**Kick-off memo: wheeled security patrol robot**

Our customer makes site-security equipment and sells it through regional dealers. They need a robot that patrols campuses, car parks and halls by itself, records what it sees, talks to people and calls a guard. Dealers will deliver and repair it.

**Volume and cost**
- 100 a year, at a build cost of about €20,000 each, with tooling spread over the first two years.

**Duty**
- An 8-hour shift on one charge, at 280 W on average from 48 V.
- Paved ground, at 4.5 km/h or more.
- Climb 12-degree ramps, and park on them unpowered.
- Pass 75 mm speed humps without grounding, with any suspension fully compressed.
- Turn round in one sweep within 5 m.
- Rain and road spray, 0 to 40 °C.

**It must fit**
- A standard lift: door 900 mm, cabin 1,100 x 1,400 mm.
- The wheel that dealers stock: tyre 120/70-10, 422 mm across, centre bore 60 mm, four M10 bolts on a 100 mm circle.
- The existing dock: three contacts 40 mm apart, centred 334 mm above the ground, 10 A.
- No more than 150 kg, for van ramps.

**Seeing**
- Fixed cameras cover all sides.
- A day camera and a thermal camera, at least 1.3 m up, aim all round without unwinding, and 75 degrees up and down. Allow 1 kg at their front for ice and wind.

**People**
- The emergency stop halts it from full speed within 0.5 m on the level.
- If it touches someone ahead or astern at 0.2 m/s, it must stop before anything hard reaches them.
- Somebody will sit on it. Allow 800 N.

**Service**
- With hand tools, a dealer changes the battery or the control electronics in half an hour.

Layout, materials, processes and suppliers are open.

## Design

**1. Loads first**

My mass estimate comes to 172 kg, above the 150 kg asked, so I size everything for 172. The missing 22 kg must come out before release: from the steel frame, plates and hubs, which weigh only about 35 kg, and from a lighter battery, transaxle and front brakes of the same ratings. How much each can spare has to be worked out, and until the mass is out the robot stays off van ramps. The centre of mass is estimated 320 mm behind the front axle and 460 mm up. A front wheel then carries about 445 N and a rear one 400 N. For potholes I take three times that: 1,350 N and 1,200 N. I size the drive for 15 degrees, to keep a margin over the ramp.

**2. Steer the front wheels, drive the rear**

Skid steering saves the linkage. But even at 150 kg, turning on the spot on dry paving takes roughly 0.7 x 1,470 N x 0.34 m / 0.46 m = 760 N at the treads, or 160 N m at the wheels. The ramp takes less than half of that. Steered wheels also spare the tyres.

With a wheelbase of 680 and wheel angles of 30 and 22 degrees, the turning centre lies 680 / tan 30° + 240 = 1,418 mm from the midline. The outer bumper corner then sweeps a circle of less than 4.1 m.

**3. Drive**

- Needed at 15 degrees: 172 x 9.81 x sin 15° x 0.211 = 92 N m, plus about 6 for rolling.
- Available: an 800 W motor at 3,000 rpm gives 2.55 N m, x 45 x 0.9 = 103 N m.
- Speed: 3,000 / 45 = 67 rpm, or 5.3 km/h.

The motor, 45:1 gearbox and differential are bought as one transaxle. Two trailing arms of 30 x 30 x 2 tube carry it.

**4. Brakes on the front wheels too**

A rear brake alone unloads its own axle. At a tyre friction of 0.5 it reaches about 0.18 g, which takes 0.63 m. So each front wheel gets a spring-applied brake of 2 x 30 N m, and the motor brake adds 1 x 45 = 45 N m at the rear. Together they can hold 165 / 0.211 = 782 N. At the same friction the unloaded rear tyres slip first, which leaves about 0.43 g: 0.26 m, plus 0.10 m during the 70 ms of reaction. In the wet, at 0.3, that makes 0.47 m. Astern the small motor brake governs: 0.48 m, and 0.57 in the wet. It must grow to about 1.6 N m. Down more than 8 degrees the robot keeps to 0.5 m/s.

**5. Front corners and steering**

- Two equal wishbones a side. The lower one, 7.94 mm S355 plate, takes the damper. Its outer joint is a spherical bearing good for 5 kN along its axis, against 1,350 N. The upper rod end only steadies the wheel.
- The spring is 117 long free and 100 fitted. It pushes 12 x 25 + 5 x 60 = 600 N, about 300 N at the wheel.
- The hub runs on two 6204 bearings, with the wheel's centre plane between them.
- With the brakes released, turning both tyres at a standstill takes about 2 x 0.7 x 445 N x 0.042 m = 26 N m. The servo gives 40, and 80 at peak.
- The drop arm meets the sides of its window at 26 degrees, just past full lock.

**6. Battery low in a welded frame**

The 28 kg pack hangs between the axles in a cradle on four bolts. Standing on the deck, it would raise the centre of mass by about 45 mm. It holds 48 x 50 = 2,400 Wh, against 280 x 8 = 2,240.

The frame is sawn S235 tube, 30 x 30 x 2, with sleeves welded in at the bolts. At 100 a year it needs jigs but no press tools. The deck and mast are aluminium, to save mass.

**7. A fixed mast and a self-locking head**

Nothing in the brief asks for a folding mast, and a fixed one has no joint to shake. The column is 80 x 80 x 4 in 6061. A 300 N shove at its top bends it by 300 x 870³ / (3 x 69,000 x 1.17 million) = 0.8 mm. A 50 mm tube would give over four times as much.

Pan and tilt each have the same kind of drive: stepper, belt and 50:1 worm. The worm's 3.6-degree lead angle holds the aim without current or a brake. The 1 kg allowance acts 98 mm ahead of the tilt axis and takes 0.96 N m, against 3 rated. A clutch slips at 7 N m when someone forces the head. A slip ring lets it turn without end.

**8. Skin: the cost aim decides**

Injection tools for a shell more than a metre long would not pay back on 200 robots. The large panels are vacuum-formed ABS, 3 mm thick (bumpers 5), with routed openings. Front and rear share fascia and bumper, and both sides share one panel, so one forming tool serves two places.

Two tubes under the bonnet carry a sitter: 800 N x 412 mm / 4 = 82 N m, or 67 MPa in one tube.

**9. Touch and sight**

A hollow rubber contact edge, 450 wide, stands 29 proud of each grille. It trips after 5 mm and gives 22 more. From 0.2 m/s the robot needs 14 mm for reaction and 5 for braking; astern 7, or 9 in the wet. Lidar and ultrasonic sensors slow it to that speed within 1.5 m of an obstacle. The stop button and both edges work a two-channel relay that cuts the drives and drops all three brakes.

Before release each edge must grow to the full width, round the bumper corners and low before the tyres, though clear of a 75 mm hump with the suspension compressed; the ultrasonic sensors and charging strips must move to suit. It must also give more than a 12-degree ramp takes: about 25 mm, or 14 + 24 = 38 at a wet friction of 0.3. Astern, the present motor brake makes that about 40, or 90. The model still has the 450 mm edges, with their present give and the sensors and strips unmoved, and it still lacks the mass savings of section 1, the stronger motor brake of section 4, and the wet climbing grip and spare battery capacity that the table below asks for.

**Making**

- Tube: sawn, drilled, welded. Suspension pivot bores are finished after welding, so that they line up.
- Plate and sheet: laser-cut, folded where needed. Holes for press-in nuts replace loose nuts in closed places.
- Panels: formed, with walls that lean from the pull and inside corners of 8 mm or more for the router.
- Lamp and beacon lenses, reflectors: injection moulded with draft. They are small, and each shape is used at least twice on a robot.
- Lidar cap, bosses, lamp covers: printed PA12, in several shapes with no tools.
- Hubs, shafts, pods, turntable: turned.
- Head housing: sand-cast A356 with walls from 5 mm and machined mouths.
- Bought: transaxle, servo, brakes, dampers, battery, wheels, lidar, cameras, converters, relay, slip ring.

**Cables**

The cables of cameras and head run inside the column, those of speakers and microphone beside it. All enter the bay through grommets. Each front brake lead is clamped at the bulkhead and then hangs in a 240 mm loop, enough for full droop at full lock. The transaxle's leads have loops of their own.

**Assembly**

1. Weld and coat the frame.
2. Fit steering, front corners and rear axle.
3. Bolt on the deck, electrics, lidar tower and mast.
4. Mount lamps, fascias, bumpers and guards.
5. Lower the upper shell over the column. Slide in the control box from the right.
6. Add sides, mast covers and camera band.
7. Bolt on the bench-built head, then fit its camera pods.
8. Raise the battery cradle, fit the wheels and align.

**Service**

Each side comes off on four screws. The control box then slides out on its drawer after two more, once its plugs are pulled.

**Check against the brief**

| Target | Verdict |
|---|---|
| 8 h at 280 W | To be tested: 7 % spare when new, little for ageing. A pack aged below 2,240 Wh misses, so it needs more capacity |
| 4.5 km/h | Met: 5.3 |
| Climb 12 degrees | Motor met: 80 N m needed, 103 available. Grip missed at a wet friction of 0.3: the rear tyres need 0.35, so mass must move back or the tread grip better |
| Park on 12 degrees | Brakes met: 782 N against 351. Wet tyre grip to be tested |
| 75 mm hump | Met: 139 at rest, over 100 compressed |
| Turn within 5 m | Met: under 4.1 m |
| Lift | Met: 800 wide of 900 with the wheels straight, 1,280 long of 1,400 |
| 150 kg | Missed: about 172, to be weighed |
| Wheel | Met: 422 tyre, 60 spigot, four M10 on 100 |
| Dock | Height met: strips 46 tall allow 20 mm up or down. They lie 31 behind the contact edge's nose; the customer must say whether the dock reaches them |
| Fixed cameras | Four, one a side. Coverage to be tested |
| Aimed cameras | Met: 1,522 high, 90 degrees each way, endless pan |
| Ice and wind, 1 kg | Met: 0.96 N m of 3 |
| Stop within 0.5 m | Met by calculation ahead: 0.36 m, or 0.47 in the wet, with the reaction time to be tested. Missed astern in the wet, at 0.57, until the motor brake grows |
| Touch at 0.2 m/s | Met by calculation on the level over the middle 450 mm, at 19 of 22 ahead and 21 astern; the reaction time is to be tested. Missed astern in the wet, at 23, at the hard bumper corners and tyres, and down a 12-degree ramp, where it needs about 25, or 38 in the wet, and astern up to 90 |
| 800 N sitter | Met in the tubes: 67 MPa of 240. Their props, the deck below and the skin outboard to be tested |
| Rain, 0 to 40 °C | To be tested |
| Half-hour service | Half an hour to be tested. Hand tools missed: the robot must be jacked onto stands and the battery lowered on a lifting table. Dealers who lack a jack, stands or a lifting table would get them with their first robot, if the customer agrees; if not, the battery mount must change |
| €20,000 | Not costed: parts and tools must be priced before release. Served by formed panels, shared tools and the tube frame |
| Patrol, record, talk, call | Lidar, computer, recorder, intercom and 5G router are drawn in. Their software is still to be written and tested |

design.py (build123d, millimetres) builds the pieces and their assembly, and ends with product, the parts list, where each made piece names the folder of its shop programs. Its other words: bodies: what moves as one, the first standing still; joins: how the copies of a body hold; joints: a tree, each at 0 in the pose drawn; loops: pins that close a linkage; couples: gears, screws, belts and cables; rolls: how it runs on the floor; springs: their two ends; cables: drawn only; order: each copy with the way it comes from, and how far; show: about six seconds of the product at work; along: threaded on before the wire is fixed; bends: pressed aside as the other moves; yearly: how many are made in a year; spec: the ratings, loads, sizes and flows of such a product; drives: what moves each axis; tools: tool points with their payload. Part 1 of 6:

FILE: design.py
"""Wheeled security patrol robot: steered front wheels, driven rear axle, nose lidar, camera band and twin-pod pan-tilt head.

The front is -y, the robot's left is +x, and the front axle lies at y = 0.
"""
from functools import cache
from math import acos, atan, atan2, ceil, cos, degrees, hypot, pi, radians, sin, sqrt, tan

from build123d import *


def ring(diameter, count, first=0):
    """Points evenly spaced on a pitch circle."""
    return [(diameter / 2 * cos(radians(first + 360 * k / count)), diameter / 2 * sin(radians(first + 360 * k / count))) for k in range(count)]


def grid(dx, dy, x=0, y=0):
    """The four corners of a rectangle about x, y."""
    return [(x + s * dx / 2, y + t * dy / 2) for t in (-1, 1) for s in (-1, 1)]


# ---------------------------------------------------------------- sizes: main axes
TRACK, WHEELBASE = 620, 680
TYRE_D, TYRE_W, RIM_D = 422, 120, 254  # tyre 120/70-10
AXLE_Z, MID_Y = TYRE_D / 2, WHEELBASE / 2
MAST_Y, HEAD_Z, TILT_Z, POD_X = 500, 1349, 1522, 139
LIDAR_Y, LIDAR_Z = -112, 722

# ---------------------------------------------------------------- sizes: skin
WALL, BUMPER_WALL, BOND, TAPE = 3, 5, 0.15, 2.3  # formed sheet; bond line; foam tape, which lets ABS grow along aluminium
LEAN = 2.5  # the sides lean in
FRONT_Y, CORNER_R, SEAM_Y = -240, 150, -150  # the tail repeats the front
SKIRT_Z, FASCIA_Z, SHOULDER_Z, WAIST_Z, SHOULDER_X = 170, 420, 565, 600, 365
LEDGE = [(593, 362, -197, 128), (625, 361, -182, 120)]  # z, half width, front, corner radius
SHELL_Z, BRIM, BRIM_W, BRIM_T = 608, (362.5, -194, 125), 35, 5  # the shell's edge, and the flange under it: half width, front, corner radius
BRIM_Z, WAIST_SEAL, PILLARS, PILLAR_D = SHELL_Z - BOND - BRIM_T, (10, 4), [(140, -170), (-140, -170)], 16
ARCH_R, ARCH_Z = 270, 220
DECK_Z, DECK_SLOPE = 724, 5  # the bonnet over the front axle, and its rise
DECK = Pos(0, 0, DECK_Z) * Rot(DECK_SLOPE, 0, 0)
SHELL_ROWS = [  # height on DECK, left half of the outline, corner radii
    (-220, [(365, -212), (365, 480), (360, 859)], (122, 400, 122)),
    (-62, [(357, -190), (357, 480), (342, 847)], (115, 400, 115)),
    (0, [(305, -98), (305, 400), (285, 750)], (70, 400, 50))]
PLINTH_ROWS = [(715, 211, 264, 737, 55), (840, 174, 314, 682, 50), (866, 150, 354, 646, 62)]  # z, half width, front, rear, corner radius
PLINTH_Z = PLINTH_ROWS[-1][0]
WEEP_D, WEEP_AT = 5, (140, 277, 2)  # on DECK: two notches in the plinth's front foot let rain out onto the bonnet, and are kept free of adhesive
MAST_HOLE, COLUMN_HOLE, LIDAR_HOLE = 230, 160, 132
NOSE = Pos(0, -122, 745) * Rot(-1, 0, 0)  # front edge of the nose's top
NOSE_ROWS = [(-180, [(155, -114), (174, -88), (190, 290)], 8), (0, [(126, 0), (164, 52), (176, 290)], 8)]
LIP_ROWS = [(565, 106, -239, -150, 12), (596, 104, -236, -152, 12), (616, 102, -197, -154, 12)]
NOSE_Z, NOSE_END = 580, 100
CAP_D, CAP_FOOT_D, CAP_Y, CAP_Z, CAP_RIM = 176, 196, -90, 814, 18
CAP_SCREWS, CAP_EAR, CAP_PAD = [(40, 132), (-40, 132)], 4, 5  # on NOSE, behind the cap
CUP_D = 120
STRIP_Z, STRIP_H, STRIP_X, STRIP_END, STRIP_T = 609, 33, 164, -45, 2
LAMP_OUTLINE = [(143, 541), (230, 459), (283, 457), (311, 486), (339, 494), (339, 543)]  # x, z
REFLECTOR_OUTLINE = [(143, 541), (230, 459), (283, 457), (311, 486), (311, 543)]
LAMP_AT, LAMP_WINDOW = (255, -190, 506), (55, 23)  # the reflector's floor, and the window in it for the lamp board
REFLECTOR_R, REFLECTOR_EDGE_R = WALL / 2, 1  # its inside corners, and the back edge of its flange
LAMP_COVER, LAMP_COVER_RIM, LAMP_COVER_T, LAMP_PORT = (88, 42, 10), 4, 2.5, 12
FASCIA_VENTS = [(angle, z) for angle in range(41, 54, 3) for z in (458, 466, 474)]  # round the corner, under the lamp
TRIM_R = 8  # inside corners of routed openings
BUMPER_Z, BUMPER_END = 362, -182
BUMPER_EDGE = [(400, 440), (219, 440), (147, 504)]  # x, z of its upper edge
BUMPER_RELIEF_X, BUMPER_RELIEF = 310, 22  # from there its lower edge rises at this angle into the wheel arch, clear of a steered tyre in bump
GRILLE_OUTLINE = [(214, BUMPER_Z), (226, 400), (226, 420), (143, 494)]
GRILLE_T, GRILLE_BAR_T, GRILLE_BAR_Z, GRILLE_FIELD, GRILLE_FLOOR = 14, 25, 420, 10, 3
GRILLE_SLOT, GRILLE_TAB, GRILLE_RIBS = [(94, 434), (58, 470)], (22, 12), (112, 140, 168)
GRILLE_OVAL, GRILLE_OVAL_Z = (30, 8, 7), 426  # the recess under the slot: width, height, depth
GUARD_ROWS = [(-10, [(124, 236), (126, 254), (224, 320), (224, 420)], 8), (30, [(116, 244), (118, 260), (214, 325), (214, 420)], 8)]
GUARD_RECESS = [(0, [(86, 306), (170, 410)], 8), (35, [(102, 286), (202, 410)], 8)]
DOOR_OUTLINE = [(40, -380), (150, -65), (150, 70), (108, 112)]  # along the side, and up from the shoulder
DOOR = Pos(SHOULDER_X + BOND, MID_Y, SHOULDER_Z) * Rot(0, -LEAN, 0) * Location(Plane.YZ)
EDGING_T, EDGING_W, DOOR_INSET = 12, 24, 5
DOOR_SCREWS = [(s * u, v) for u, v in ((36, -345), (135, -55), (135, 60)) for s in (1, -1)]
HATCH = (196, 110, 505)  # width, height and level of the opening behind a door
MAST_X, MAST_DEPTH, MAST_CHAMFER, MAST_R = 140, 130, 50, 30
MAST_ROWS = [(850, 6, 6), (895, 6, 6), (904, 0, 0), (1180, 0, 0), (1208, -22, 0), (1260, -22, 0)]  # z, swell across, swell in front
MAST_RECESS = [(0, [(44, 1174), (86, 1262)], 4), (12, [(55, 1156), (106, 1262)], 12)]
MAST_RECESS_DEPTH, LABEL = 10, (118, 58, 999)  # the raised plate: width, height, level
MAST_RIB_Z, VENT_D, VENT_PITCH, VENT_Z = 930, 3.5, 6, 1185  # the lowest row drains the speaker's frame
MAST_VENTS = [(VENT_PITCH * k, VENT_Z + VENT_PITCH * row) for row in range(7) for k in range(-6 - row // 3, 7 + row // 3)]
SPEAKER, SPEAKER_FRAME, SPEAKER_MOUTH, SPEAKER_Z, SPEAKER_SCREWS = (90, 50, 30), (96, 54, 8), (82, 42), 1205, grid(76, 36)  # behind the vents
MICROPHONE_AT, MICROPHONE_HOLE = (-1, -50, 1080), 16.5  # side, y, z
MAST_DRAFT, SHOULDER_VENTS = 3, [(y, share) for y in range(-70, -10, 10) for share in (0.25, 0.5, 0.75)]  # y, and how far up the shoulder
SEAM_ZS, SEAM_SCREW, SEAM_BLOCK = (960, 1140), 10, (18, 44, 12)  # blocks that tie the two mast covers together
TRAY_Z, TRAY_T, BAND_W, BAND_R, BAND_H, BAND_T, POST_W, POST_AT = 1236, 10, 308, 70, 84, 2, 24, 62
LID_ROWS, PAD_ROWS, LID_HOLE = [(1320, 155), (1340, 154)], [(1330, 124, 36), (HEAD_Z + WALL, 110, 22)], 204  # z, half width, corner radius
POST_SCREWS = grid(BAND_W - TRAY_T, 2 * POST_AT)  # from below
BEACON_X, BEACON_YS = 210, (448, 566)
BEACON_ROWS = [(0, -34, 32, 58), (58, -32, 30, 55), (84, -31, -6, 53)]  # z, inner x, outer x, half length
BEACON_BASE, BEACON_SCREWS = (59.9, 109.6, 7, -0.85), (-25, 25)  # width, length, corner radius, middle
BEACON_BOARD, BEACON_BOARD_HOLES, BEACON_LEAD = (50, 40), [(-13, -15), (13, -15)], (0, 16)
BEACON_APEX, BEACON_WEDGE = 24, 38  # two boards stand upright on a square wedge, and shine 45 degrees ahead and astern
BUTTONS = [(265, 362), (-265, 362)]  # on DECK
ANTENNAS = [(272, 625), (-272, 625), (252, 712)]
BUTTON_BOSS, ANTENNA_BOSS = (64, 54, 24, 22.3), (54, 34, 30, 16.3)  # foot, top, height, panel hole
BOSS_BED, BOSS_BED_FROM = 0.6, 8  # outboard, over the deck's formed edge, which varies by 0.5, an antenna's boss lies in a thicker bed of epoxy
BOSS_HEM, BOSS_HEM_R = 7, 27  # there its skirt ends in an arc, which leaves a blunt edge: depth under the deck, radius
ANTENNA_PORT, JACK_HEXAGON, JACK_THREAD, N_PITCH = 25, (19, 5), 16, 1.06  # type N bulkhead jack, 5/8-24: flats and height of its collar, thread above the boss
BEACON_PORT = 14  # it passes the plug on a beacon's lead
SONAR_X, SONAR_Z, SONAR_D = 244, 398, 20

# ---------------------------------------------------------------- sizes: stock and standard parts
T15, T19, T3, T34, T5, T6, T8, T13, T16 = 1.52, 1.9, 3.04, 3.42, 4.76, 6.35, 7.94, 12.7, 15.88  # sheet and plate gauges
PITCH = {3: 0.5, 4: 0.7, 5: 0.8, 6: 1, 8: 1.25, 10: 1.5, 12: 1.75, 16: 2}
CAP_HEAD = {3: (5.5, 2.5), 4: (7, 3), 5: (8.5, 4), 6: (10, 5), 8: (13, 6)}  # ISO 4762: head, key
BUTTON_HEAD = {3: (5.7, 2), 4: (7.6, 2.5), 5: (9.5, 3), 6: (10.5, 4)}  # ISO 7380: head, key
PAN_HEAD = {2.9: (5.5, 2.4), 4.2: (8, 3.5)}  # tapping screws: head, height
SUNK = 0.15  # how far a countersunk head lies under the face
SINK = {d: round(2.24 * d + 2 * SUNK, 2) for d in (4, 5, 6)}  # ISO 10642
LOCKNUT = {6: (10, 5.2, 7), 8: (13, 6.8, 9.2), 10: (16, 8.4, 11.4), 12: (18, 10.8, 14.4), 16: (24, 14.8, 19.6)}  # ISO 7040: flats, hexagon, height
CLINCH = {4: (5.4, 7.9, 2), 5: (6.4, 8.7, 2), 6: (8.7, 11, 4)}  # self-clinching nuts: hole, body, height
B6204, B6805, BF695 = (20, 28.6, 47, 14), (25, 28.8, 37, 7), (5, 7.6, 13, 4)  # bore, inner ring, outside, width
SEAT_FIT = 0.02  # bearing seats N7
EDGE_BREAK = 0.3  # round both faces of floor and bulkheads, which are too large to tumble

# ---------------------------------------------------------------- sizes: frame
TUBE, TUBE_WALL, TUBE_R = 30, 2, 4
SLEEVES = {6: (7, 10, 10.2), 8: (9, 14, 14.29)}  # welded into the tubes at each bolt and dressed flush: bore, outside, drill
FRAME_Z, RAIL_X, SILL_X, SILL_Z = 452, 180, 95, 167
END_Y = FRONT_Y + WALL + TUBE / 2
RAIL_Y, FRAME_TOP, FRAME_UNDER = END_Y + TUBE / 2, FRAME_Z + TUBE / 2, FRAME_Z - TUBE / 2
INNER_X = RAIL_X - TUBE / 2
MAST_BOLT_XS, MAST_BOLT_Y = (-70, 0, 70), 70
POST_Y = MAST_Y - MAST_BOLT_Y
OUTRIGGER_L, OUTRIGGER_Z, OUTRIGGER_PAD = 200, 300, 9
PROP_X, PROP_YS, PROP_L, BUFFER = 110, (-30, 380), 260, (30, 20, 8)  # the bonnet's props, before and behind the control box; buffer: diameter, height, thread
PROP_FEET = [(s * PROP_X, y) for y in PROP_YS for s in (1, -1)]
BOW, BOW_R, BOW_L = 25, 3, 440
MASK_SCREWS, GRILLE_SCREWS = (-130, 130), (-35, 35)
GUARD_Z, HANGER_X, HANGER_Z = 334, 70, 305
GUARD_SCREWS = grid(2 * HANGER_X, 28, 0, GUARD_Z)
BULKHEAD_Y, BULKHEAD_OUTLINE = 45, [(114, 150), (114, 330), (INNER_X - 0.2, 372), (INNER_X - 0.2, 462)]
ARM_WINDOW = (96, 50, 8)  # in the bulkheads: its sides stop the drop arm just past full lock; width, height, corner radius
SILL_Y, TAB_REACH = BULKHEAD_Y + 2 * T5, 32  # sills and tray are a cradle that drops out with the battery, on four bolts
BULKHEAD_BOLTS = [(s * SILL_X, SILL_Z + TAB_REACH) for s in (1, -1)]
LUG_REACH, SHORT_REACH, PIN_D, PIN_HOLE, BUSH_D = 45, 19, 12, 8.4, 14
SHIM, SIDE_PLAY, BUSH_FLANGE = 1, 0.4, 1  # each pivot runs on a sleeve that its M8 bolt clamps in the fork at 15 N m, between picked shims
LONG_SLEEVE, SHORT_SLEEVE = 2 * (BULKHEAD_Y - SHIM), TUBE - 2 * SHIM
SLEEVE_D, SLEEVE_NICKEL = PIN_D - 0.04, 0.02  # the long sleeves also carry the front dampers in mid-span: quenched and tempered bar, plated with electroless nickel
LONG_SLEEVE_D = SLEEVE_D - 2 * SLEEVE_NICKEL
PIVOT_TUBE_L, PIVOT_BLOCK_L = (length - SIDE_PLAY - 2 * BUSH_FLANGE for length in (LONG_SLEEVE, SHORT_SLEEVE))
BATTERY, BATTERY_Y, BATTERY_Z = (224, 270, 235), 272, SILL_Z + TUBE / 2 + T3
BATTERY_SCREWS, BATTERY_PLUG = grid(248, 200), (40, 30, 14, 50, 113)  # the socket: size, and place on the lid

# ---------------------------------------------------------------- sizes: running gear
TRAVEL, STEER = 30, 25
PIVOT_X, KINGPIN_X, WISHBONE_ZS = 60, 240, (176, 286)
WISHBONE, PIVOT_TUBE_D = KINGPIN_X - PIVOT_X, 24
SOCKET_D, SOCKET_L, SOCKET_X = 20, 32, 120  # the tapped boss for the upper rod end, which only steadies the wheel
RACE_D, RACE_W, BALL_CUP_D, SAFETY_WASHER = 30, 12, 40, 7  # the lower joint carries it: a spherical bearing under the shoulder of a welded cup
SAFETY_WASHER_D, SAFETY_CONE = 28, 6  # its cone clears the cup's mouth, so that the damper ends the travel and not the joint
# The dampers stand square to their arms and push 600 N as drawn; in bump a front wheel has 15 N/mm and a rear one 12, then the rubbers
DAMPER_L, DAMPER_STROKE, DAMPER_TUBE_L, SPRING_SEAT, BUMP_RUBBER = 170, 15, 112, 35, 15
FRONT_EYE, DAMPER_LEAN = (147, WISHBONE_ZS[0] + T8 / 2 + SHORT_REACH), 15
FRONT_TOP = (FRONT_EYE[0] - DAMPER_L * sin(radians(DAMPER_LEAN)), FRONT_EYE[1] + DAMPER_L * cos(radians(DAMPER_LEAN)))
KINGPIN_D, KINGPIN_STUD, BALL_W = 32, 34, 16
STEERING_L, ARM_TOP, TIE_X, TIE_SPACER = 100, 244, 14, 5  # at full lock the inner wheel turns 30 degrees, the outer 22
ACKERMANN = atan2(KINGPIN_X, WHEELBASE)  # the arms aim at the middle of the rear axle
TIE_OUT, TIE_Y, TIE_Z = KINGPIN_X - STEERING_L * sin(ACKERMANN), STEERING_L * cos(ACKERMANN), ARM_TOP + TIE_SPACER + 6
TIE_ROD_L = round(TIE_OUT - TIE_X) - 44
SERVO_Z, SERVO_SQUARE, SERVO_SCREWS = 257, 14, ring(52, 4, 45)
HUB_X, HUB_L, HUB_D, HUB_FLANGE, HUB_FACE, WHEEL_BOLTS = 275, 65, 60, 124, 55, ring(100, 4, 45)  # wheel face PCD 100, 4 x M10
HUB_SPACER, HUB_FLATS, REAR_BARREL = (20.2, 26), (54, 20), 40  # the flats drive the wheel brake's disc: across, length
DISC_PLAY, DISC_AIR = 0.2, 0.15  # the disc floats on the hub; its air on each side when released
WHEEL_BRAKE, WHEEL_DISC, WHEEL_BRAKE_SCREWS = (160, 44), (130, 15, 25), ring(144, 2, 90)  # diameter, length; diameter, from, to
BRAKE_BORE, PILOT_PLAY, CARRIER_W = 62, 0.04, (45, 28)  # the brake centres in its bore; the carrier's width at the pilot and at the ends
CARRIER_X = KINGPIN_X + KINGPIN_D / 2
SWING_Y, SWING_Z, AXLE_BOLT = POST_Y + 35, AXLE_Z + 37, 32
REAR_DAMPER_X, REAR_LEVER, REAR_TOP = 120, 97, (MAST_Y + MAST_BOLT_Y, FRAME_UNDER - SHORT_REACH)
REAR_EYE = (SWING_Y + REAR_LEVER, REAR_TOP[1] - sqrt(DAMPER_L ** 2 - (REAR_TOP[0] - SWING_Y - REAR_LEVER) ** 2))
FINAL_GEARS, FIRST_GEARS = (102, 17), (75, 10)  # pitch diameters: 45 to 1 in all
LAY_UP = sum(FINAL_GEARS) / 2 + 0.5
MOTOR_UP = LAY_UP + sum(FIRST_GEARS) / 2 + 0.5
GEARBOX_X, MOTOR_END, BRAKE_L = (-140, -60), 80, 36
BRAKE_SCREWS, ENCODER_SCREWS = ring(72, 3, 90), ring(46, 2)

# ---------------------------------------------------------------- sizes: equipment and mast
FLOOR_Z, FLOOR_OUTLINE = FRAME_TOP + T3, [(200, -228), (200, -183), (322, -183), (340, -155)]
FLOOR_BOLT_YS, PANEL_RAIL_X, PANEL_SCREW_YS = (-140, 380, 810), 328, (-60, 160, 520, 740)
PANEL_SCREWS = [(s * PANEL_RAIL_X, y) for s in (1, -1) for y in PANEL_SCREW_YS]
PANEL_TAPE, PANEL_TAPES = (320, 50), [(265, -54), (-265, -54)]  # size, and places in the plane of the door
GROMMETS = {"Front": (0, 10), "Power": (142, 385), "Axle": (20, 635), "Rear": (0, 825)}
WAYS = {  # the holes of each grommet: cable diameter, x, y
    "Front": [(7, 0, 6), (3, 7, -6), (3, -7, -6), (4, 12, 3), (4, -12, 3), (3, 0, -13)], "Power": [(7, 3, -7), (7, -6, 7)],
    "Axle": [(6, -13, 0), (6, -5, 9), (6, -1, -9), (4, 7, 8), (4, 13, -2)], "Rear": [(3, -7, 0), (3, 7, 0), (3, 0, 10)],
    "Column": [(6, 0, 0), *((4, x, y) for x, y in ring(16, 4))], "Cup": [(4, -4, 0), (3, 4, 0)], "Lamp": [(3, 0, 0)], "Flange": [(3, x, y) for x, y in ring(9, 3)]}
CLAMP_X, CLAMP_YS, CLAMP_EAR, CLAMP_UP = 194, (150, 330, 620), 13, 10  # on the steering servo's cable
LEAD_CLAMP_X, LEAD_CLAMP_Z = 95, 320  # on the front bulkhead: from there 240 of each wheel brake's lead hang free, for full droop at full lock
ISOLATOR_PORT = 50
CONTACTOR, JUNCTION, PORT_D, PORT_H = (60, 50, 70), (84, 44, 24), 14, 10
UNITS = {  # size, place and turn on the floor, and the number of sockets on top
    "Main fuse": ((50, 30, 35), (240, 445, 90), 2), "Isolator": ((60, 60, 60), (240, 535, 90), 3),
    "First contactor": (CONTACTOR, (240, 640, 90), 4), "Second contactor": (CONTACTOR, (240, 735, 90), 4),
    "Motor controller": ((160, 100, 50), (60, 745, 0), 10), "Head converter": ((110, 74, 35), (260, 185, 90), 4), "Body converter": ((130, 74, 35), (260, 30, 90), 3),
    "Fuse box": ((130, 64, 45), (-250, 460, 90), 10), "Ethernet switch": ((200, 70, 35), (-250, 655, 90), 13),
    "Video recorder": ((150, 100, 50), (-258, -40, 90), 2), "Amplifier": ((80, 60, 30), (-95, 15, 0), 5), "Router": ((120, 90, 35), (265, 330, 90), 4),
    "Satellite receiver": ((70, 60, 25), (-110, 745, 90), 3),
    "Front junction": (JUNCTION, (95, 15, 0), 8), "Rear junction": (JUNCTION, (-80, 820, 0), 8),
    "Deck junction": (JUNCTION, (-135, MAST_Y, 90), 8), "Mast junction": (JUNCTION, (135, MAST_Y, 90), 8)}
BOX_UNITS = {"Computer": ((150, 120, 55), (-65, 0, 90), 5), "Safety relay": ((90, 60, 28), (65, -55, 0), 6)}
HEAD_DRIVER, VIDEO_ENCODER = ((44, 24, 44), (-41, 0, 90)), ((42, 20, 42), (-6, 46, 0))  # on the turntable
MOUNT_H = 20
BOX, BOX_Y, BOX_Z, BOX_MOUNTS = (296, 256, 100), 215, FLOOR_Z + T3 + MOUNT_H, grid(260, 200)
# With the right side off and its plugs pulled, the box slides out on a drawer, 4 under the waist seal
DRAWER, DRAWER_TONGUE, DRAWER_SCREWS = (290, 234), (120, 295), [(-270, -40), (-270, 40)]  # length, width; the tongue's width and reach
RUNNER, RUNNER_LIP, RUNNER_PLAY, RUNNER_SCREWS = (14, 8), 5, 0.3, (-120, 0, 120)  # width, height
RUNNER_Y = DRAWER[1] / 2 + RUNNER_PLAY + RUNNER[0] / 2
LID_GAP, LID_GASKET = 2, (10, 3)  # the foam under the lid: width, thickness
SOCKET_XS, SOCKET_Z, FAN_Z, FAN_SCREWS, LID_SCREW = (-80, -40, 0, 40, 80), 66, 52, grid(50, 50), (125, BOX[2] - 10)
BOARD, BOARD_AT, BOARD_HOLES, BOARD_Z = (120, 80), (68, 40), grid(110, 70), 8
BOARD_PLUGS = [(30, -32), (3, -32), (-12, -32), (-30, -32), (44, 32), (18, 32), (-14, 32), (-38, 32), (54, 0), (-54, 0)]
LAMP_BOARD, LAMP_BOARD_HOLES, PCB_T = (76, 30), [(-32, 0), (32, 0)], 1.6
TOWER_SCREWS, LIDAR_PINS, LIDAR_LEAD = grid(150, 44, 0, -4), ring(76, 2), (0, 30)
LIDAR_ACCESS = 14  # in the floor, for a key to the lidar's screw
FLOOR_PORT, CUP_PORT, CUP_PORT_Z, COLUMN_PORT, SHAFT_PORT = 40, 20, FLOOR_Z + 92, 28, 12  # cable holes
FLANGE_PORT, FLANGE_PORT_AT = 20, (-60, -60)  # for the leads of speakers and microphone
CONTACT, CONTACT_XS, CONTACT_SCREWS, CONTACT_BLOCK = (32, 46), (-40, 0, 40), ring(34, 2, 90), (160, 46, 24)  # upright, so the tail may rise and sink 20 on the dock, whose contacts reach under the contact edge
TERMINAL_ROOM, TERMINAL_LEAD = 22, 8
# The contact edge stands 29 proud of the grille's bar: it trips after 5 and gives 22 more. From 0.2 m/s the robot stops in 19, with 70 ms for relay and brakes
EDGE, EDGE_WALL, EDGE_R, EDGE_SEAT, EDGE_LEAD_Z = (450, 24, 40), 2.5, 11, GRILLE_T, 402
EDGE_Z = GRILLE_BAR_Z - EDGE[1] / 2
COLUMN, COLUMN_WALL, COLUMN_R, MAST_FOOT, MAST_FLANGE = 80, 4, 5, 180, 150
COLUMN_Z, COLUMN_PORT_Z, CAMERA_Z = FLOOR_Z + T8, 600, TRAY_Z + TRAY_T + BAND_H / 2
SHELL_FLANGE_Y = MAST_Y / cos(radians(DECK_SLOPE)) - (WALL + T8 / 2) * tan(radians(DECK_SLOPE))
SHELL_FLANGE_HOLES = ring(200, 4)
SHELL_SCREWS = [(x, SHELL_FLANGE_Y + y) for x, y in SHELL_FLANGE_HOLES]
TRAY_SCREWS, CAMERA_SCREW = grid(44, 124), 27

# ---------------------------------------------------------------- sizes: pan-tilt head
PEDESTAL_FLANGE, PEDESTAL_H, DRUM_D, HEAD_BOLTS = 196, 47, 156, ring(176, 4, 45)
TRUNK_D, BARREL_D, BARREL_X, LEDGE_Z, CAST_WALL = 150, 152, 77, 1421, 5
POD_D, POD_BORE, POD_L, BEZEL_L, POD_CAP_L, POD_SPIGOT = 104, 94, 160, 18, 22, 14
HOOD_L, HOOD_FROM, HOOD_ANGLE, HOOD_GAP, POD_SCREWS = 216, 25, 150, 5, (45, 135, 225, 315)
HOOD_D = POD_D + 2 * HOOD_GAP + 0.2
ZOOM_WINDOW, THERMAL_WINDOW, WIPER_DROP, WIPER_PARK = (90, 80, 72, 2), (46, 40, 48, 12), 35, 160  # windows: pane, clear bore, bore round the lens, level of the step
ZOOM_FLATS = 84  # across the pane
WIPER_PRESS = 0.3  # how far the free lip of the blade reaches past the pane's face
HUB_Z, HOUSING_Z, TABLE_Z, TABLE_SPIGOT = HEAD_Z + 22, HEAD_Z + PEDESTAL_H + 5, HEAD_Z + 64, 138  # turntable levels
COVER_T, COVER_LIP, COVER_SPIGOT, COVER_SCREWS = 16, 4, 128, ring(140, 4, 45)
COVER_X = BARREL_X + COVER_LIP - COVER_T
SPINDLE_SCREWS, DRUM_SCREWS, DRUM_SCREW_Z = ring(44, 4, 45), (0, 90, 180), HOUSING_Z + 4.5
FLAT_R, FLAT_W, WHEEL_SCREW_Z, HUB_SCREW_Z = 11.5, 8, 8, 17  # flats for the set screws
SHAFT_D, SHAFT_BORE, SHAFT_X, SHAFT_PORT_X, POD_HUB_D, POD_HUB_X, POD_HUB_L = 25, 16, 105, -35, 40, 82, 23
MODULE, TEETH, WORM_D, WHEEL_W, WHEEL_UP, BACKLASH = 1, 50, 16, 10, 20, 0.08  # worm gear, packed with synthetic gear grease
# Each worm wheel slips on its hub at 7 N m, so a hand on the head puts 280 N at most on teeth and worm bearing
SLIP_SEAT, SLIP_COLLAR, SLIP_HUB_L, HOME_FLAT = 30, 39, 37, 15.5  # the edge of the flat is the home sensor's flag
SLIP_SPRING = (30.5, 45, 1.25, 1.6)  # bore, outside, thickness, fitted height
# A pressure washer and the nut's tab washer are keyed in a slot of the hub, so a slipping wheel drags neither spring nor nut
SLIP_SLOT, SLIP_TAB, TAB_WASHER = 5, (4.8, 12.8), (38, 49, 1.25)  # the tab's width and inner radius; DIN 5406 MB6: ring, over the tabs, thickness
WAVE_GAP, STOP_FINGER, STOP_SCREWS = 2, (36, 10), ring(62, 1, 114) + ring(62, 1, -114)  # a slipping tilt ends at 95 degrees each way
COLLAR_X = WAVE_GAP + T8 - COVER_X
WORM_AT, LEAD_ANGLE, WORM_THREAD, WORM_L, WORM_SHAFT_L = (MODULE * TEETH + WORM_D) / 2, degrees(atan(MODULE / WORM_D)), 20, 37, 66
CHEEK, STEPPER_AT, BELT_SPAN, PULLEY_D, BELT_Y = 20, 35, 47, 12.2, 37.5  # GT2, 20 teeth, belt 134 long
STEPPER_UP = WHEEL_UP + sqrt(BELT_SPAN ** 2 - (STEPPER_AT - WORM_AT) ** 2)
WORM_SHAFT_D, WORM_BORE = 5.005, 5.02
WORM_CHAMFER = 3  # both ends of the thread are chamfered past its root, so that it runs out blunt
BELT_TAKE_UP = 2  # the stepper slides in slots
BRACKET_SCREWS, BRACKET_DOWELS, STEPPER_SCREWS, SENSOR_AT = [(31, 0), (49, 0)], [(40, -11), (40, 11)], grid(31, 31), (0, -41)  # NEMA 17 face
DOWEL_FIT, DOWEL_TRAVEL = 3.02, 1  # the bracket takes one dowel in a hole, and the other in a slot that points at it
SLED_DROP, SLED_SCREWS, CAMERA_SCREWS = 28, [(-12, -8), (12, -8)], [(0, -70), (0, -30)]


# ---------------------------------------------------------------- sizes: drilled holes and turned profiles (diameter, z)
def hole(at, along, d, depth, thread=0, ream=False, sink=0, blind=False):
    """A drilled hole from a face. thread: how deep it is tapped (metric coarse), with the tap drill going on to depth."""
    return dict(at=tuple(at), along=tuple(along), d=d, depth=depth, thread=thread, ream=ream, sink=sink, blind=blind)


def tapped(d, points, z, through):
    """Tapped holes that go down from the level z through a wall."""
    return [hole((x, y, z), (0, 0, -1), d, through + 5 * PITCH[d], through + 2.5 * PITCH[d]) for x, y in points]


def radial(d, diameter, z, angles, depth, thread=0):
    """Holes toward the axis of a round piece."""
    return [hole((diameter / 2 * cos(radians(a)), diameter / 2 * sin(radians(a)), z), (-cos(radians(a)), -sin(radians(a)), 0), d, depth, thread) for a in angles]


def broken(d, low, high, edge):
    """A diameter from low to high with a chamfer at each end (negative in a bore)."""
    return [(d - 2 * edge, low), (d, low + abs(edge)), (d, high - abs(edge)), (d - 2 * edge, high)]


def cross_holes(bolt, levels):
    """Through a frame tube, for the sleeves of that bolt size."""
    return [hole((TUBE / 2, 0, z), (-1, 0, 0), SLEEVES[bolt][2], TUBE + 2) for z in levels]


VENT = [hole((TUBE / 2, 0, 60), (-1, 0, 0), 4, 5)]
RAIL_HOLES = cross_holes(6, [y - RAIL_Y for y in FLOOR_BOLT_YS])
END_TUBE_HOLES = cross_holes(6, [x + RAIL_X + TUBE / 2 for x in MASK_SCREWS + GRILLE_SCREWS])
MAST_TUBE_HOLES = cross_holes(8, [x + INNER_X for x in MAST_BOLT_XS])
CRADLE_TUBE_HOLES = cross_holes(8, [INNER_X - SILL_X, INNER_X + SILL_X])
HANGER_HOLES = cross_holes(6, [z - HANGER_Z for _, z in GUARD_SCREWS[::2]])
TRAILING_ARM_HOLES = cross_holes(8, [WHEELBASE + s * AXLE_BOLT - SWING_Y - 25 for s in (1, -1)])
PIVOT_BLOCK_HOLES = [hole((-5, 0, PIVOT_BLOCK_L), (0, 0, -1), BUSH_D, TUBE + 2, ream=True)]
BATTERY_TRAY_HOLES = [hole((x, y, T3), (0, 0, -1), CLINCH[6][0], T3 + 1) for x, y in BATTERY_SCREWS]
BULKHEAD_HOLES = [hole((s * x, z, T5), (0, 0, -1), PIN_HOLE, T5 + 1) for x, z in (*((PIVOT_X, z) for z in WISHBONE_ZS), FRONT_TOP) for s in (1, -1)]
LEAD_CLAMP_HOLES = tapped(4, [(s * (LEAD_CLAMP_X - CLAMP_EAR), LEAD_CLAMP_Z) for s in (1, -1)], T5, T5)
LUG_HOLES = [hole((0, 0, T5), (0, 0, -1), PIN_HOLE, T5 + 1)]
PIVOT_TUBE_HOLES = [hole((0, 0, PIVOT_TUBE_L), (0, 0, -1), BUSH_D, PIVOT_TUBE_L + 3, ream=True)]
BALL_CUP_ENDS, RACE_GROOVE = (-RACE_W / 2 - 3.5, RACE_W / 2 + 2.5), (31.4, -RACE_W / 2 - 1.3, -RACE_W / 2)  # groove DIN 472 30 x 1.2
PILLAR_L = BRIM_Z - FLOOR_Z
PILLAR_HOLES = [hole((0, 0, 0), (0, 0, 1), 6, 19, 16), hole((0, 0, PILLAR_L), (0, 0, -1), 6, 19, 16)]
KINGPIN_ENDS = (WISHBONE_ZS[0] + BALL_W / 2 - AXLE_Z, WISHBONE_ZS[1] - BALL_W / 2 - AXLE_Z)
KINGPIN_HOLES = [hole((KINGPIN_D / 2, 0, 0), (-1, 0, 0), 18, KINGPIN_D + 4, ream=True)]
STEERING_ARM_HOLES = tapped(8, [(0, STEERING_L)], T8, T8)
DROP_ARM_HOLES = [*tapped(8, [(s * TIE_X, TIE_Y) for s in (1, -1)], T16, T16), hole((0, 0, T16), (0, 0, -1), SERVO_SQUARE - 0.5, T16 + 2)]
HUB_HOLES = tapped(10, WHEEL_BOLTS, HUB_FACE, 12)
FRONT_HUB_OUTSIDE, REAR_HUB_OUTSIDE = ([(d - 2, 0), (d, 1), (d, HUB_FACE - 12), *broken(HUB_FLANGE, HUB_FACE - 12, HUB_FACE, 1), (HUB_D, HUB_FACE), (HUB_D, HUB_L - 1), (HUB_D - 2, HUB_L)]
                                       for d in (HUB_D - DISC_PLAY, REAR_BARREL))
CARRIER_HOLES = [hole((x, y, T13), (0, 0, -1), 8.4, T13 + 1) for x, y in WHEEL_BRAKE_SCREWS]
DRAWER_HOLES = [hole((x, y, T3), (0, 0, -1), 6, T3 + 1) for x, y in BOX_MOUNTS]
RUNNER_HOLES = [hole((0, RUNNER[1], DRAWER[0] / 2 + x), (0, -1, 0), 4.5, RUNNER[1] + 1) for x in RUNNER_SCREWS]
PANEL_RAIL_HOLES = [hole((0, y - MID_Y, T3), (0, 0, -1), CLINCH[5][0], T3 + 1) for y in PANEL_SCREW_YS]
CUP_H = LIDAR_Z - T8 - FLOOR_Z - T5
CUP_HOLES = radial(CUP_PORT, CUP_D, CUP_PORT_Z - FLOOR_Z - T5, [90], 8)
LIDAR_SEAT_HOLES = [hole((0, 0, T8), (0, 0, -1), 6.6, T8 + 1), *(hole((x, y, T8), (0, 0, -1), 3.97, T8 + 3, ream=True) for x, y in LIDAR_PINS)]
MAST_FLANGE_HOLES = tapped(6, HEAD_BOLTS + TRAY_SCREWS, T8, T8)
SHELL_FLANGE_TAPS = tapped(6, SHELL_FLANGE_HOLES, T8, T8)
PEDESTAL_OUTSIDE = [*broken(PEDESTAL_FLANGE, 0, 6, 1), (DRUM_D, 6), (DRUM_D, PEDESTAL_H - 0.5), (DRUM_D - 1, PEDESTAL_H)]
PEDESTAL_INSIDE = [(141, PEDESTAL_H), (140, PEDESTAL_H - 1), (140, PEDESTAL_H - 10), (134, PEDESTAL_H - 10), (134, 10), (SHAFT_D + 1, 10), (SHAFT_D, 9.5), (SHAFT_D, 0)]
PEDESTAL_HOLES = [*(hole((x, y, 6), (0, 0, -1), 6.6, 8) for x, y in HEAD_BOLTS), *tapped(4, SPINDLE_SCREWS, 10, 10)]
SPINDLE_TOP = TABLE_Z - HEAD_Z + SLIP_HUB_L + 8
SPINDLE_INSIDE = [(12.5, SPINDLE_TOP), (12.5, 26.4), (14.5, 26), (14.5, 22), (16, 22), (16, 4)]  # M16 x 1.5 for the head's M12 socket
SPINDLE_OUTSIDE = [(SHAFT_D - 1, 4), (SHAFT_D - 0.03, 4.5), (SHAFT_D - 0.03, 10), *broken(56, 10, 15, 0.5), (28.5, 15), (28.5, HUB_Z - HEAD_Z), (SHAFT_D, HUB_Z - HEAD_Z), (SHAFT_D, SPINDLE_TOP - 1), (SHAFT_D - 2, SPINDLE_TOP)]
SPINDLE_HOLES = [hole((x, y, 15), (0, 0, -1), 4.5, 6) for x, y in SPINDLE_SCREWS]
TABLE_H, TABLE_RIM = TABLE_Z - HUB_Z, HOUSING_Z - HUB_Z
TABLE_OUTSIDE = [(49, 0), (50, 0.5), (50, 14), (118, 14), (120, 16), (120, TABLE_RIM - 4), *broken(DRUM_D, TABLE_RIM - 4, TABLE_RIM, 0.5), (TABLE_SPIGOT - 0.1, TABLE_RIM), (TABLE_SPIGOT - 0.1, TABLE_H - 1), (TABLE_SPIGOT - 2.1, TABLE_H)]
COVER_OUTSIDE = [(COVER_SPIGOT - 2.1, 0), (COVER_SPIGOT - 0.1, 1), (COVER_SPIGOT - 0.1, COVER_T - COVER_LIP), (BARREL_D, COVER_T - COVER_LIP), (BARREL_D, COVER_T - 2), (BARREL_D - 4, COVER_T)]
COVER_INSIDE = [(38, 0), (B6805[2] - SEAT_FIT, 0.5), (B6805[2] - SEAT_FIT, 7), (33, 7), (33, COVER_T - 7), (40, COVER_T - 7), (40, COVER_T - 0.5), (41, COVER_T)]
COVER_GROOVE, POD_GROOVE = (COVER_SPIGOT - 3.2, 5, 7.7), (POD_BORE - 3.2, -11.5, -8.8)  # root, from, to
CLIP_GROOVES = [(23.9, x, x + 1.3) for x in (COVER_X - SLIP_HUB_L - 1.3, COLLAR_X)]  # DIN 471 25 x 1.2
TABLE_GROOVE, HUB_GROOVES = (TABLE_SPIGOT - 3.2, TABLE_RIM + 7.4, TABLE_RIM + 10.1), [(SHAFT_D - 2.4, s * (POD_HUB_X + 6) - 1, s * (POD_HUB_X + 6) + 1) for s in (-1, 1)]
SPINDLE_FLATS = {270: [TABLE_Z - HEAD_Z + WHEEL_SCREW_Z]}  # heading: levels
SHAFT_FLATS = {90: [s * (POD_HUB_X + HUB_SCREW_Z) for s in (1, -1)], 180: [COVER_X - WHEEL_SCREW_Z, COLLAR_X - T8 / 2]}
SHAFT_HOLES = radial(SHAFT_PORT, SHAFT_D, SHAFT_PORT_X, [0], 9)
POD_HUB_HOLES = [*radial(6, POD_HUB_D, HUB_SCREW_Z, [0], 13, 11), hole((0, 0, 0), (0, 0, 1), SHAFT_D + 0.03, POD_HUB_L + 3, ream=True)]
POD_TUBE_HOLES = [h for s in (1, -1) for h in radial(3.4, POD_D, s * (POD_L / 2 - 4.5), POD_SCREWS, 7)]
POD_END_HOLES = radial(3, POD_BORE, -4.5, POD_SCREWS, 8, 6.5)
WIPER_RELIEF = 13
POD_CAP_HOLES = POD_END_HOLES + [hole((x, y, -POD_SPIGOT), (0, 0, 1), 4, 11, 9) for x, y in SLED_SCREWS]
POD_SPIGOT_OUTSIDE = [(POD_BORE - 1.1, -POD_SPIGOT), (POD_BORE - 0.1, 1 - POD_SPIGOT), (POD_BORE - 0.1, 0), (POD_D, 0)]
POD_CAP_OUTSIDE = [(POD_D, POD_CAP_L - 12), (POD_D - 7, POD_CAP_L - 4), (POD_D - 24, POD_CAP_L)]
BEZEL_OUTSIDE = [(POD_D, BEZEL_L - 1.5), (POD_D - 3, BEZEL_L)]
HOOD_HOLES = [h for s in (1, -1) for h in radial(3.4, HOOD_D + 2 * T15, s * (POD_L / 2 - 4.5), POD_SCREWS[:2], 3)]
WHEEL_UNDER, WHEEL_TOP = WHEEL_UP - WHEEL_W / 2, WHEEL_UP + WHEEL_W / 2
SLIP_HUB_OUTSIDE = [(28.5, 0), (28.5, 1), *broken(SLIP_COLLAR, 1, WHEEL_UNDER, 0.3), (SLIP_SEAT, WHEEL_UNDER), (SLIP_SEAT, SLIP_HUB_L - 0.8), (SLIP_SEAT - 1.6, SLIP_HUB_L)]
SLIP_HUB_INSIDE, WHEEL_INSIDE = broken(SHAFT_D + 0.03, 0, SLIP_HUB_L, -0.3), broken(SLIP_SEAT + 0.04, WHEEL_UNDER, WHEEL_TOP, -0.5)
WHEEL_TWIST = degrees(WHEEL_W * tan(radians(LEAD_ANGLE)) / (MODULE * TEETH / 2))
WHEEL_PHASE = 180 / TEETH - WHEEL_TWIST / 2
SLIP_HUB_HOLES, COLLAR_HOLES = (radial(4, SLIP_COLLAR, z, [180], 11.5, 9.5) for z in (WHEEL_SCREW_Z, T8 / 2))
WORM_END = [(7.5, WORM_L / 2), (7.5, WORM_L / 2 - 0.5), (12, WORM_L / 2 - 0.5), (12, WORM_THREAD / 2), (WORM_D + 2 * MODULE, WORM_THREAD / 2 - WORM_CHAMFER)]
WORM_HOLES = radial(3, 12, 14.2, [0], 5.5, 4.7)
DRUM_HOLES = radial(4.5, DRUM_D, DRUM_SCREW_Z - TILT_Z, DRUM_SCREWS, 12)
COVER_HOLES = [*(hole((x, y, COVER_T), (0, 0, -1), 4.5, 5) for x, y in COVER_SCREWS), *(hole((x, -y, 0), (0, 0, 1), 4, 11, 9) for x, y in (*BRACKET_SCREWS, SENSOR_AT)),
               *(hole((x, y, 0), (0, 0, 1), 2.97, 7, ream=True) for x, y in BRACKET_DOWELS), *(hole((x, y, 0), (0, 0, 1), 6, 11.5, 9.5) for x, y in STOP_SCREWS)]
BRACKET_HOLES = [hole((WORM_AT, CHEEK + T34, WHEEL_UP), (0, -1, 0), BF695[2] - SEAT_FIT / 2, 2 * (CHEEK + T34) + 3, ream=True)]
DOWEL_HOLE = hole((*BRACKET_DOWELS[0], 0), (0, 0, 1), DOWEL_FIT, T34 + 3, ream=True)


# ---------------------------------------------------------------- shared features
SUB, CUT = Mode.SUBTRACT, Mode.INTERSECT


def both(half):
    """A symmetric outline from its left half, which runs from the front or bottom."""
    return [*half, *((-x, y) for x, y in reversed(half))]


def outline(points, radius=0):
    """A face on a polygon with rounded corners: one radius, or one for each corner."""
    face = Face(Wire.make_polygon([Vector(*p) for p in points]))
    face = face if face.normal_at().Z > 0 else -face
    for point, r in zip(points, radius if isinstance(radius, (tuple, list)) else [radius] * len(points)):
        if r:
            face = face.fillet_2d(r, [face.vertices().sort_by_distance((*point, 0))[0]])
    return face


def tier(rows, k, wall):
    """Row k of a faceted body, drawn in by wall: three poles for each round corner, their weights, and the angle of the crease there."""
    z, corners, radii = rows[k]
    count, last = len(corners), len(rows) - 1
    middle = lambda i, j: (Vector(*rows[i][1][j]) + Vector(*rows[i][1][(j + 1) % count])) / 2
    ways = [(Vector(*corners[(j + 1) % count]) - Vector(*corners[j])).normalized() for j in range(count)]
    normals = [w.cross(Vector(0, 0, 1)) for w in ways]
    slopes = [[n.dot(middle(i, j) - middle(k, j)) / (rows[i][0] - z) for i in (k - 1, k + 1) if 0 <= i <= last] for j, n in enumerate(normals)]
    drop = abs(wall) if k == 0 else wall if k == last else wall * sum(hypot(1, b) - hypot(1, a) for a, b in slopes) / sum(a - b for a, b in slopes)
    insets = [sum(wall * hypot(1, v) + v * drop for v in s) / len(s) for s in slopes]
    poles, weights = [], []
    for j, (x, y) in enumerate(corners):
        a, b, u, v = normals[j - 1], normals[j], insets[j - 1], insets[j]
        angle = atan2(a.cross(b).Z, a.dot(b))
        corner = Vector(x - (u * b.Y - v * a.Y) / sin(angle), y - (v * a.X - u * b.X) / sin(angle), z - drop)
        leg = (radii[j] if isinstance(radii, tuple) else radii) * abs(tan(angle / 2)) - (u + v) / 2 * tan(angle / 2)
        poles += [corner - ways[j - 1] * leg, corner, corner + ways[j] * leg]
        weights += [1, cos(angle / 2), 1]
    return poles, weights, sum(atan(s[0]) - (-pi / 2 if k == last else atan(s[-1])) for s in slopes) / count


def tiers(rows, wall=0, crease=0, mirrored=True):
    """A faceted body lofted through rows (z, outline, corner radii), its creases blended to a radius. With wall: the room inside it."""
    if mirrored:
        rows = [(z, both(half), (*r, *reversed(r)) if isinstance(r, tuple) else r) for z, half, r in rows]
    levels = [tier(rows, k, wall) for k in range(len(rows))]
    bands, start, count = [], levels[0][:2], len(levels[0][0])

    def toward(level, other, length):
        share = length * count / sum((q - p).length for p, q in zip(level[0], other[0]))
        return [[p + (q - p) * share for p, q in zip(level[i], other[i])] for i in (0, 1)]

    for k, level in enumerate(levels[1:], 1):
        poles, weights, angle = level
        leg = crease * abs(tan(angle / 2)) - wall * tan(angle / 2) if crease else 0
        before = after = toward(level, levels[k - 1], leg)
        bands.append([start, before])
        if crease:
            if k + 1 < len(levels):
                after = toward(level, levels[k + 1], leg)
            else:
                radii = tuple((poles[j + 1] - poles[j]).length / tan(acos(weights[j + 1])) for j in range(0, count, 3))
                rim = [(poles[0].Z + leg + i, [(p.X, p.Y) for p in poles[1::3]], radii) for i in (0, 1)]
                after = tier(rim, 0, leg)[:2]
            bands.append([before, (poles, [w * cos(angle / 2) for w in weights]), after])
        start = after
    spans = [span for j in range(0, count, 3) for span in ((j, j + 1, j + 2), (j + 2, (j + 3) % count))]
    faces = [Face(Wire([Edge.make_bezier(*(poles[j] for j in span), weights=[weights[j] for j in span]) for span in spans])) for poles, weights in (bands[0][0], start)]
    for band in bands:
        for span in spans:
            net = [[poles[j] for poles, _ in band] for j in span]
            (a, d), (b, c) = net[0][:2], net[1][:2]
            if len(band) == len(span) == 2 and abs((b - a).cross(d - a).normalized().dot(c - a)) < 1e-8:
                faces.append(Face(Wire.make_polygon([a, b, c, d])))
            else:
                faces.append(Face.make_bezier_surface(net, [[weights[j] for _, weights in band] for j in span]))
    return Solid(Shell(faces)).fix()


def oblong(z, x, front, rear, radius):
    return z, [(x, front), (x, rear)], radius


def within(x=(-999, 999), y=(-999, 1999), z=(-999, 1999)):
    return Solid.make_box(x[1] - x[0], y[1] - y[0], z[1] - z[0], Plane((x[0], y[0], z[0])))


def holed(face, *patterns):
    """A flat outline less round holes: (diameter, points) for each pattern."""
    with BuildSketch(mode=Mode.PRIVATE) as sketch:
        add(face)
        for diameter, points in patterns:
            with Locations(*points):
                Circle(diameter / 2, mode=SUB)
    return sketch.face()


def rectangle(width, height, radius=0, x=0, y=0):
    return outline([(x + s * width / 2, y + t * height / 2) for s, t in ((1, -1), (1, 1), (-1, 1), (-1, -1))], radius)


def disc(diameter, x=0, y=0):
    return Face(Wire.make_circle(diameter / 2, Plane((x, y, 0))))


def slot(width, travel, x, y):
    with BuildSketch(mode=Mode.PRIVATE) as sketch:
        with Locations((x, y)):
            SlotCenterToCenter(travel, width, rotation=90)
    return sketch.face()

def plate(face, thickness, *holes):
    """A flat piece on z = 0, less its drilled holes."""
    with BuildPart() as part:
        extrude(face, thickness, dir=(0, 0, 1))
        if holes:
            add(drilled(holes), mode=SUB)
    return part.part


def turned(profile, *holes):
    """A round piece about Z from its half section (diameter, z), less its drilled holes."""
    with BuildPart() as part:
        with BuildSketch(Plane.XZ):
            add(outline([(d / 2, z) for d, z in profile]))
        revolve(axis=Axis.Z)
        if holes:
            add(drilled(holes), mode=SUB)
    return part.part


def drilled(holes):
    """What drills and taps take away."""
    tools = []
    for h in holes:
        plane = Plane(h["at"], z_dir=h["along"]).offset(-1)
        tool = Solid.make_cylinder((h["d"] - PITCH[h["d"]] if h["thread"] else h["d"]) / 2, h["depth"] + 1, plane)
        if h["blind"]:
            tool = tool.fuse(Solid.make_cone(h["d"] / 2, 0, 0.3 * h["d"], plane.offset(h["depth"] + 1)))
        if h["sink"]:
            tool = tool.fuse(Solid.make_cone(h["sink"] / 2 + 1, 0, h["sink"] / 2 + 1, plane))
        tools.append(tool.fuse(Solid.make_cylinder(h["d"] / 2, h["thread"] + 1, plane)) if h["thread"] else tool)
    return tools


def sleeve(bore, outside, length, edge=0, *holes):
    """A plain ring on z = 0, its edges broken."""
    if not edge:
        return turned([(bore, 0), (outside, 0), (outside, length), (bore, length)], *holes)
    return turned([*broken(outside, 0, length, edge), *reversed(broken(bore, 0, length, -edge))], *holes)


def folded(base, thickness, flanges, *holes):
    """Sheet with flanges bent up on a radius of its thickness: (middle of the edge, heading, width, angle, outline above the bend) for each."""
    with BuildPart() as part:
        extrude(base, thickness, dir=(0, 0, 1))
        for (x, y), heading, width, angle, face in flanges:
            edge = Pos(x, y, 2 * thickness) * Rot(0, 0, heading - 90)
            revolve(edge * (Plane.XZ * rectangle(width, thickness, 0, 0, -1.5 * thickness)), Axis.X.located(edge), angle)
            extrude(edge * Rot(angle - 90, 0, 0) * (Plane.XZ.offset(-1.5 * thickness) * face), thickness / 2, both=True)
        if holes:
            add(drilled(holes), mode=SUB)
    return part.part


def rod(d, start, end):
    way = Vector(end) - Vector(start)
    return Solid.make_cylinder(d / 2, way.length, Plane(start, z_dir=way))


def block(width, depth, low, high, x=0, y=0, radius=0):
    return Solid.extrude(Pos(0, 0, low) * rectangle(width, depth, radius, x, y), (0, 0, high - low))


def hexagon(flats, low, high):
    return Solid.extrude(Pos(0, 0, low) * outline(ring(flats / cos(pi / 6), 6)), (0, 0, high - low))


def joined(solids, *less):
    """One piece from plain solids, less others."""
    with BuildPart() as part:
        for solid in solids:
            add(solid)
        if less:
            add(list(less), mode=SUB)
    return part.part


def lying_on(solid, edges):
    """Those edges that lie on the skin of a solid."""
    skin = solid.shell()
    return [e for e in edges if skin.distance_to(e @ 0.5) < 1e-3]


def bores(d, points, low, high):
    return [rod(d, (x, y, low), (x, y, high)) for x, y in points]


# ---------------------------------------------------------------- skin: the outer bodies, and with wall their rooms
def side_x(z):
    return SHOULDER_X + (SHOULDER_Z - z) * tan(radians(LEAN))


@cache
def lower_body(wall=0):
    rows = [(z, side_x(z), FRONT_Y, CORNER_R) for z in (SKIRT_Z - 20, SHOULDER_Z)] + LEDGE
    return tiers([oblong(z, x, y, WHEELBASE - y, r) for z, x, y, r in rows], wall, 18)


@cache
def upper_body(wall=0):
    return tiers(SHELL_ROWS, wall, 16).moved(DECK)


@cache
def plinth_body(wall=0):
    return tiers([oblong(*row) for row in PLINTH_ROWS], wall, 10).moved(DECK.inverse())


@cache
def nose_body(wall=0):
    return tiers(NOSE_ROWS, wall, 6).moved(NOSE).fuse(tiers([oblong(*row) for row in LIP_ROWS], wall, 10))


@cache
def bumper_body(wall=0):
    out = BUMPER_WALL + BOND
    rows = [(BUMPER_Z - 12, out - 14), (BUMPER_Z + 16, out), (SHOULDER_Z - 40, out)]
    return tiers([oblong(z, side_x(z) + o, FRONT_Y - o, MID_Y, CORNER_R + o) for z, o in rows], wall)


@cache
def guard_body(wall=0):
    top = GUARD_ROWS[-1][0] - wall
    body = tiers(GUARD_ROWS, wall, 5).cut(Pos(0, 0, WALL) * tiers(GUARD_RECESS, -wall)).solid()
    rim = Pos(0, 0, WALL) * tiers(GUARD_RECESS, -wall).shell()
    body = (body & within(y=(0, BUMPER_Z + 20))).solid()
    return body.fillet(5 - wall, [e for e in body.edges() if abs((e @ 0.5).Z - top) < 1e-3 and rim.distance_to(e @ 0.5) < 1e-3])


def mast_outline(across=0, ahead=0):
    x, y, slope = MAST_X + across, MAST_DEPTH + ahead, tan(radians(MAST_DRAFT))
    flat = MAST_X - MAST_CHAMFER + 0.4 * ahead - 4
    side = x - (y - x + flat) * slope / (1 - slope)
    return [(flat, -y), (side, side - flat - y), (x + 60 * slope, 60)]


@cache
def mast_body(wall=0):
    front = Plane.XZ.offset(MAST_DEPTH)
    width, height, z = LABEL
    label = tiers([oblong(h, width / 2 - 2 * h, z - height / 2 + 2 * h, z + height / 2 - 2 * h, 16 - 2 * h) for h in (-2, 2)], wall)
    body = tiers([(z, mast_outline(across, ahead), MAST_R) for z, across, ahead in MAST_ROWS], wall, 8)
    return body.fuse(front * label).cut(front.offset(-MAST_RECESS_DEPTH) * tiers(MAST_RECESS, -wall))


@cache
def lid_body(wall=0):
    rim = tiers([oblong(z, x, -x, x, BAND_R + x - BAND_W / 2) for z, x in LID_ROWS], wall, 8)
    return rim.fuse(tiers([oblong(z, x, -x, x, r) for z, x, r in PAD_ROWS], wall, 6))


def beacon_body(wall=0):
    return tiers([(z, [(b, -y), (b, y), (a, y), (a, -y)], 9) for z, a, b, y in BEACON_ROWS], wall, 5, mirrored=False)


# ---------------------------------------------------------------- skin: pieces
def shell_openings():
    return [rectangle(COLUMN_HOLE, COLUMN_HOLE, 20, 0, MAST_Y), disc(LIDAR_HOLE, 0, LIDAR_Y)]


def shell_holes():
    down = -Plane(DECK).z_dir
    patterns = [(6.6, SHELL_SCREWS), (ANTENNA_PORT, ANTENNAS), (BEACON_PORT, [(s * BEACON_X, y) for s in (1, -1) for y in BEACON_YS])]
    return [hole((DECK * Pos(x, y)).position, down, d, 2 * WALL) for d, points in patterns for x, y in points]


def button_openings():
    return [disc(48, x, (DECK * Pos(x, y)).position.Y) for x, y in BUTTONS]


def make_upper_shell():
    with BuildPart() as part:
        add(upper_body())
        add(upper_body(WALL), mode=SUB)
        add(within(z=(SHELL_Z, 999)), mode=CUT)
        for opening in shell_openings() + button_openings():
            extrude(opening, 999, mode=SUB)
        add(drilled(shell_holes()), mode=SUB)
    return part.part


def waist(width):
    """A band round the body, from the edge of the shell's brim inward."""
    x, y, r = BRIM
    outer, inner = (rectangle(2 * (x - inset), WHEELBASE - 2 * (y + inset), r - inset, 0, MID_Y) for inset in (0, width))
    return outer.cut(inner)
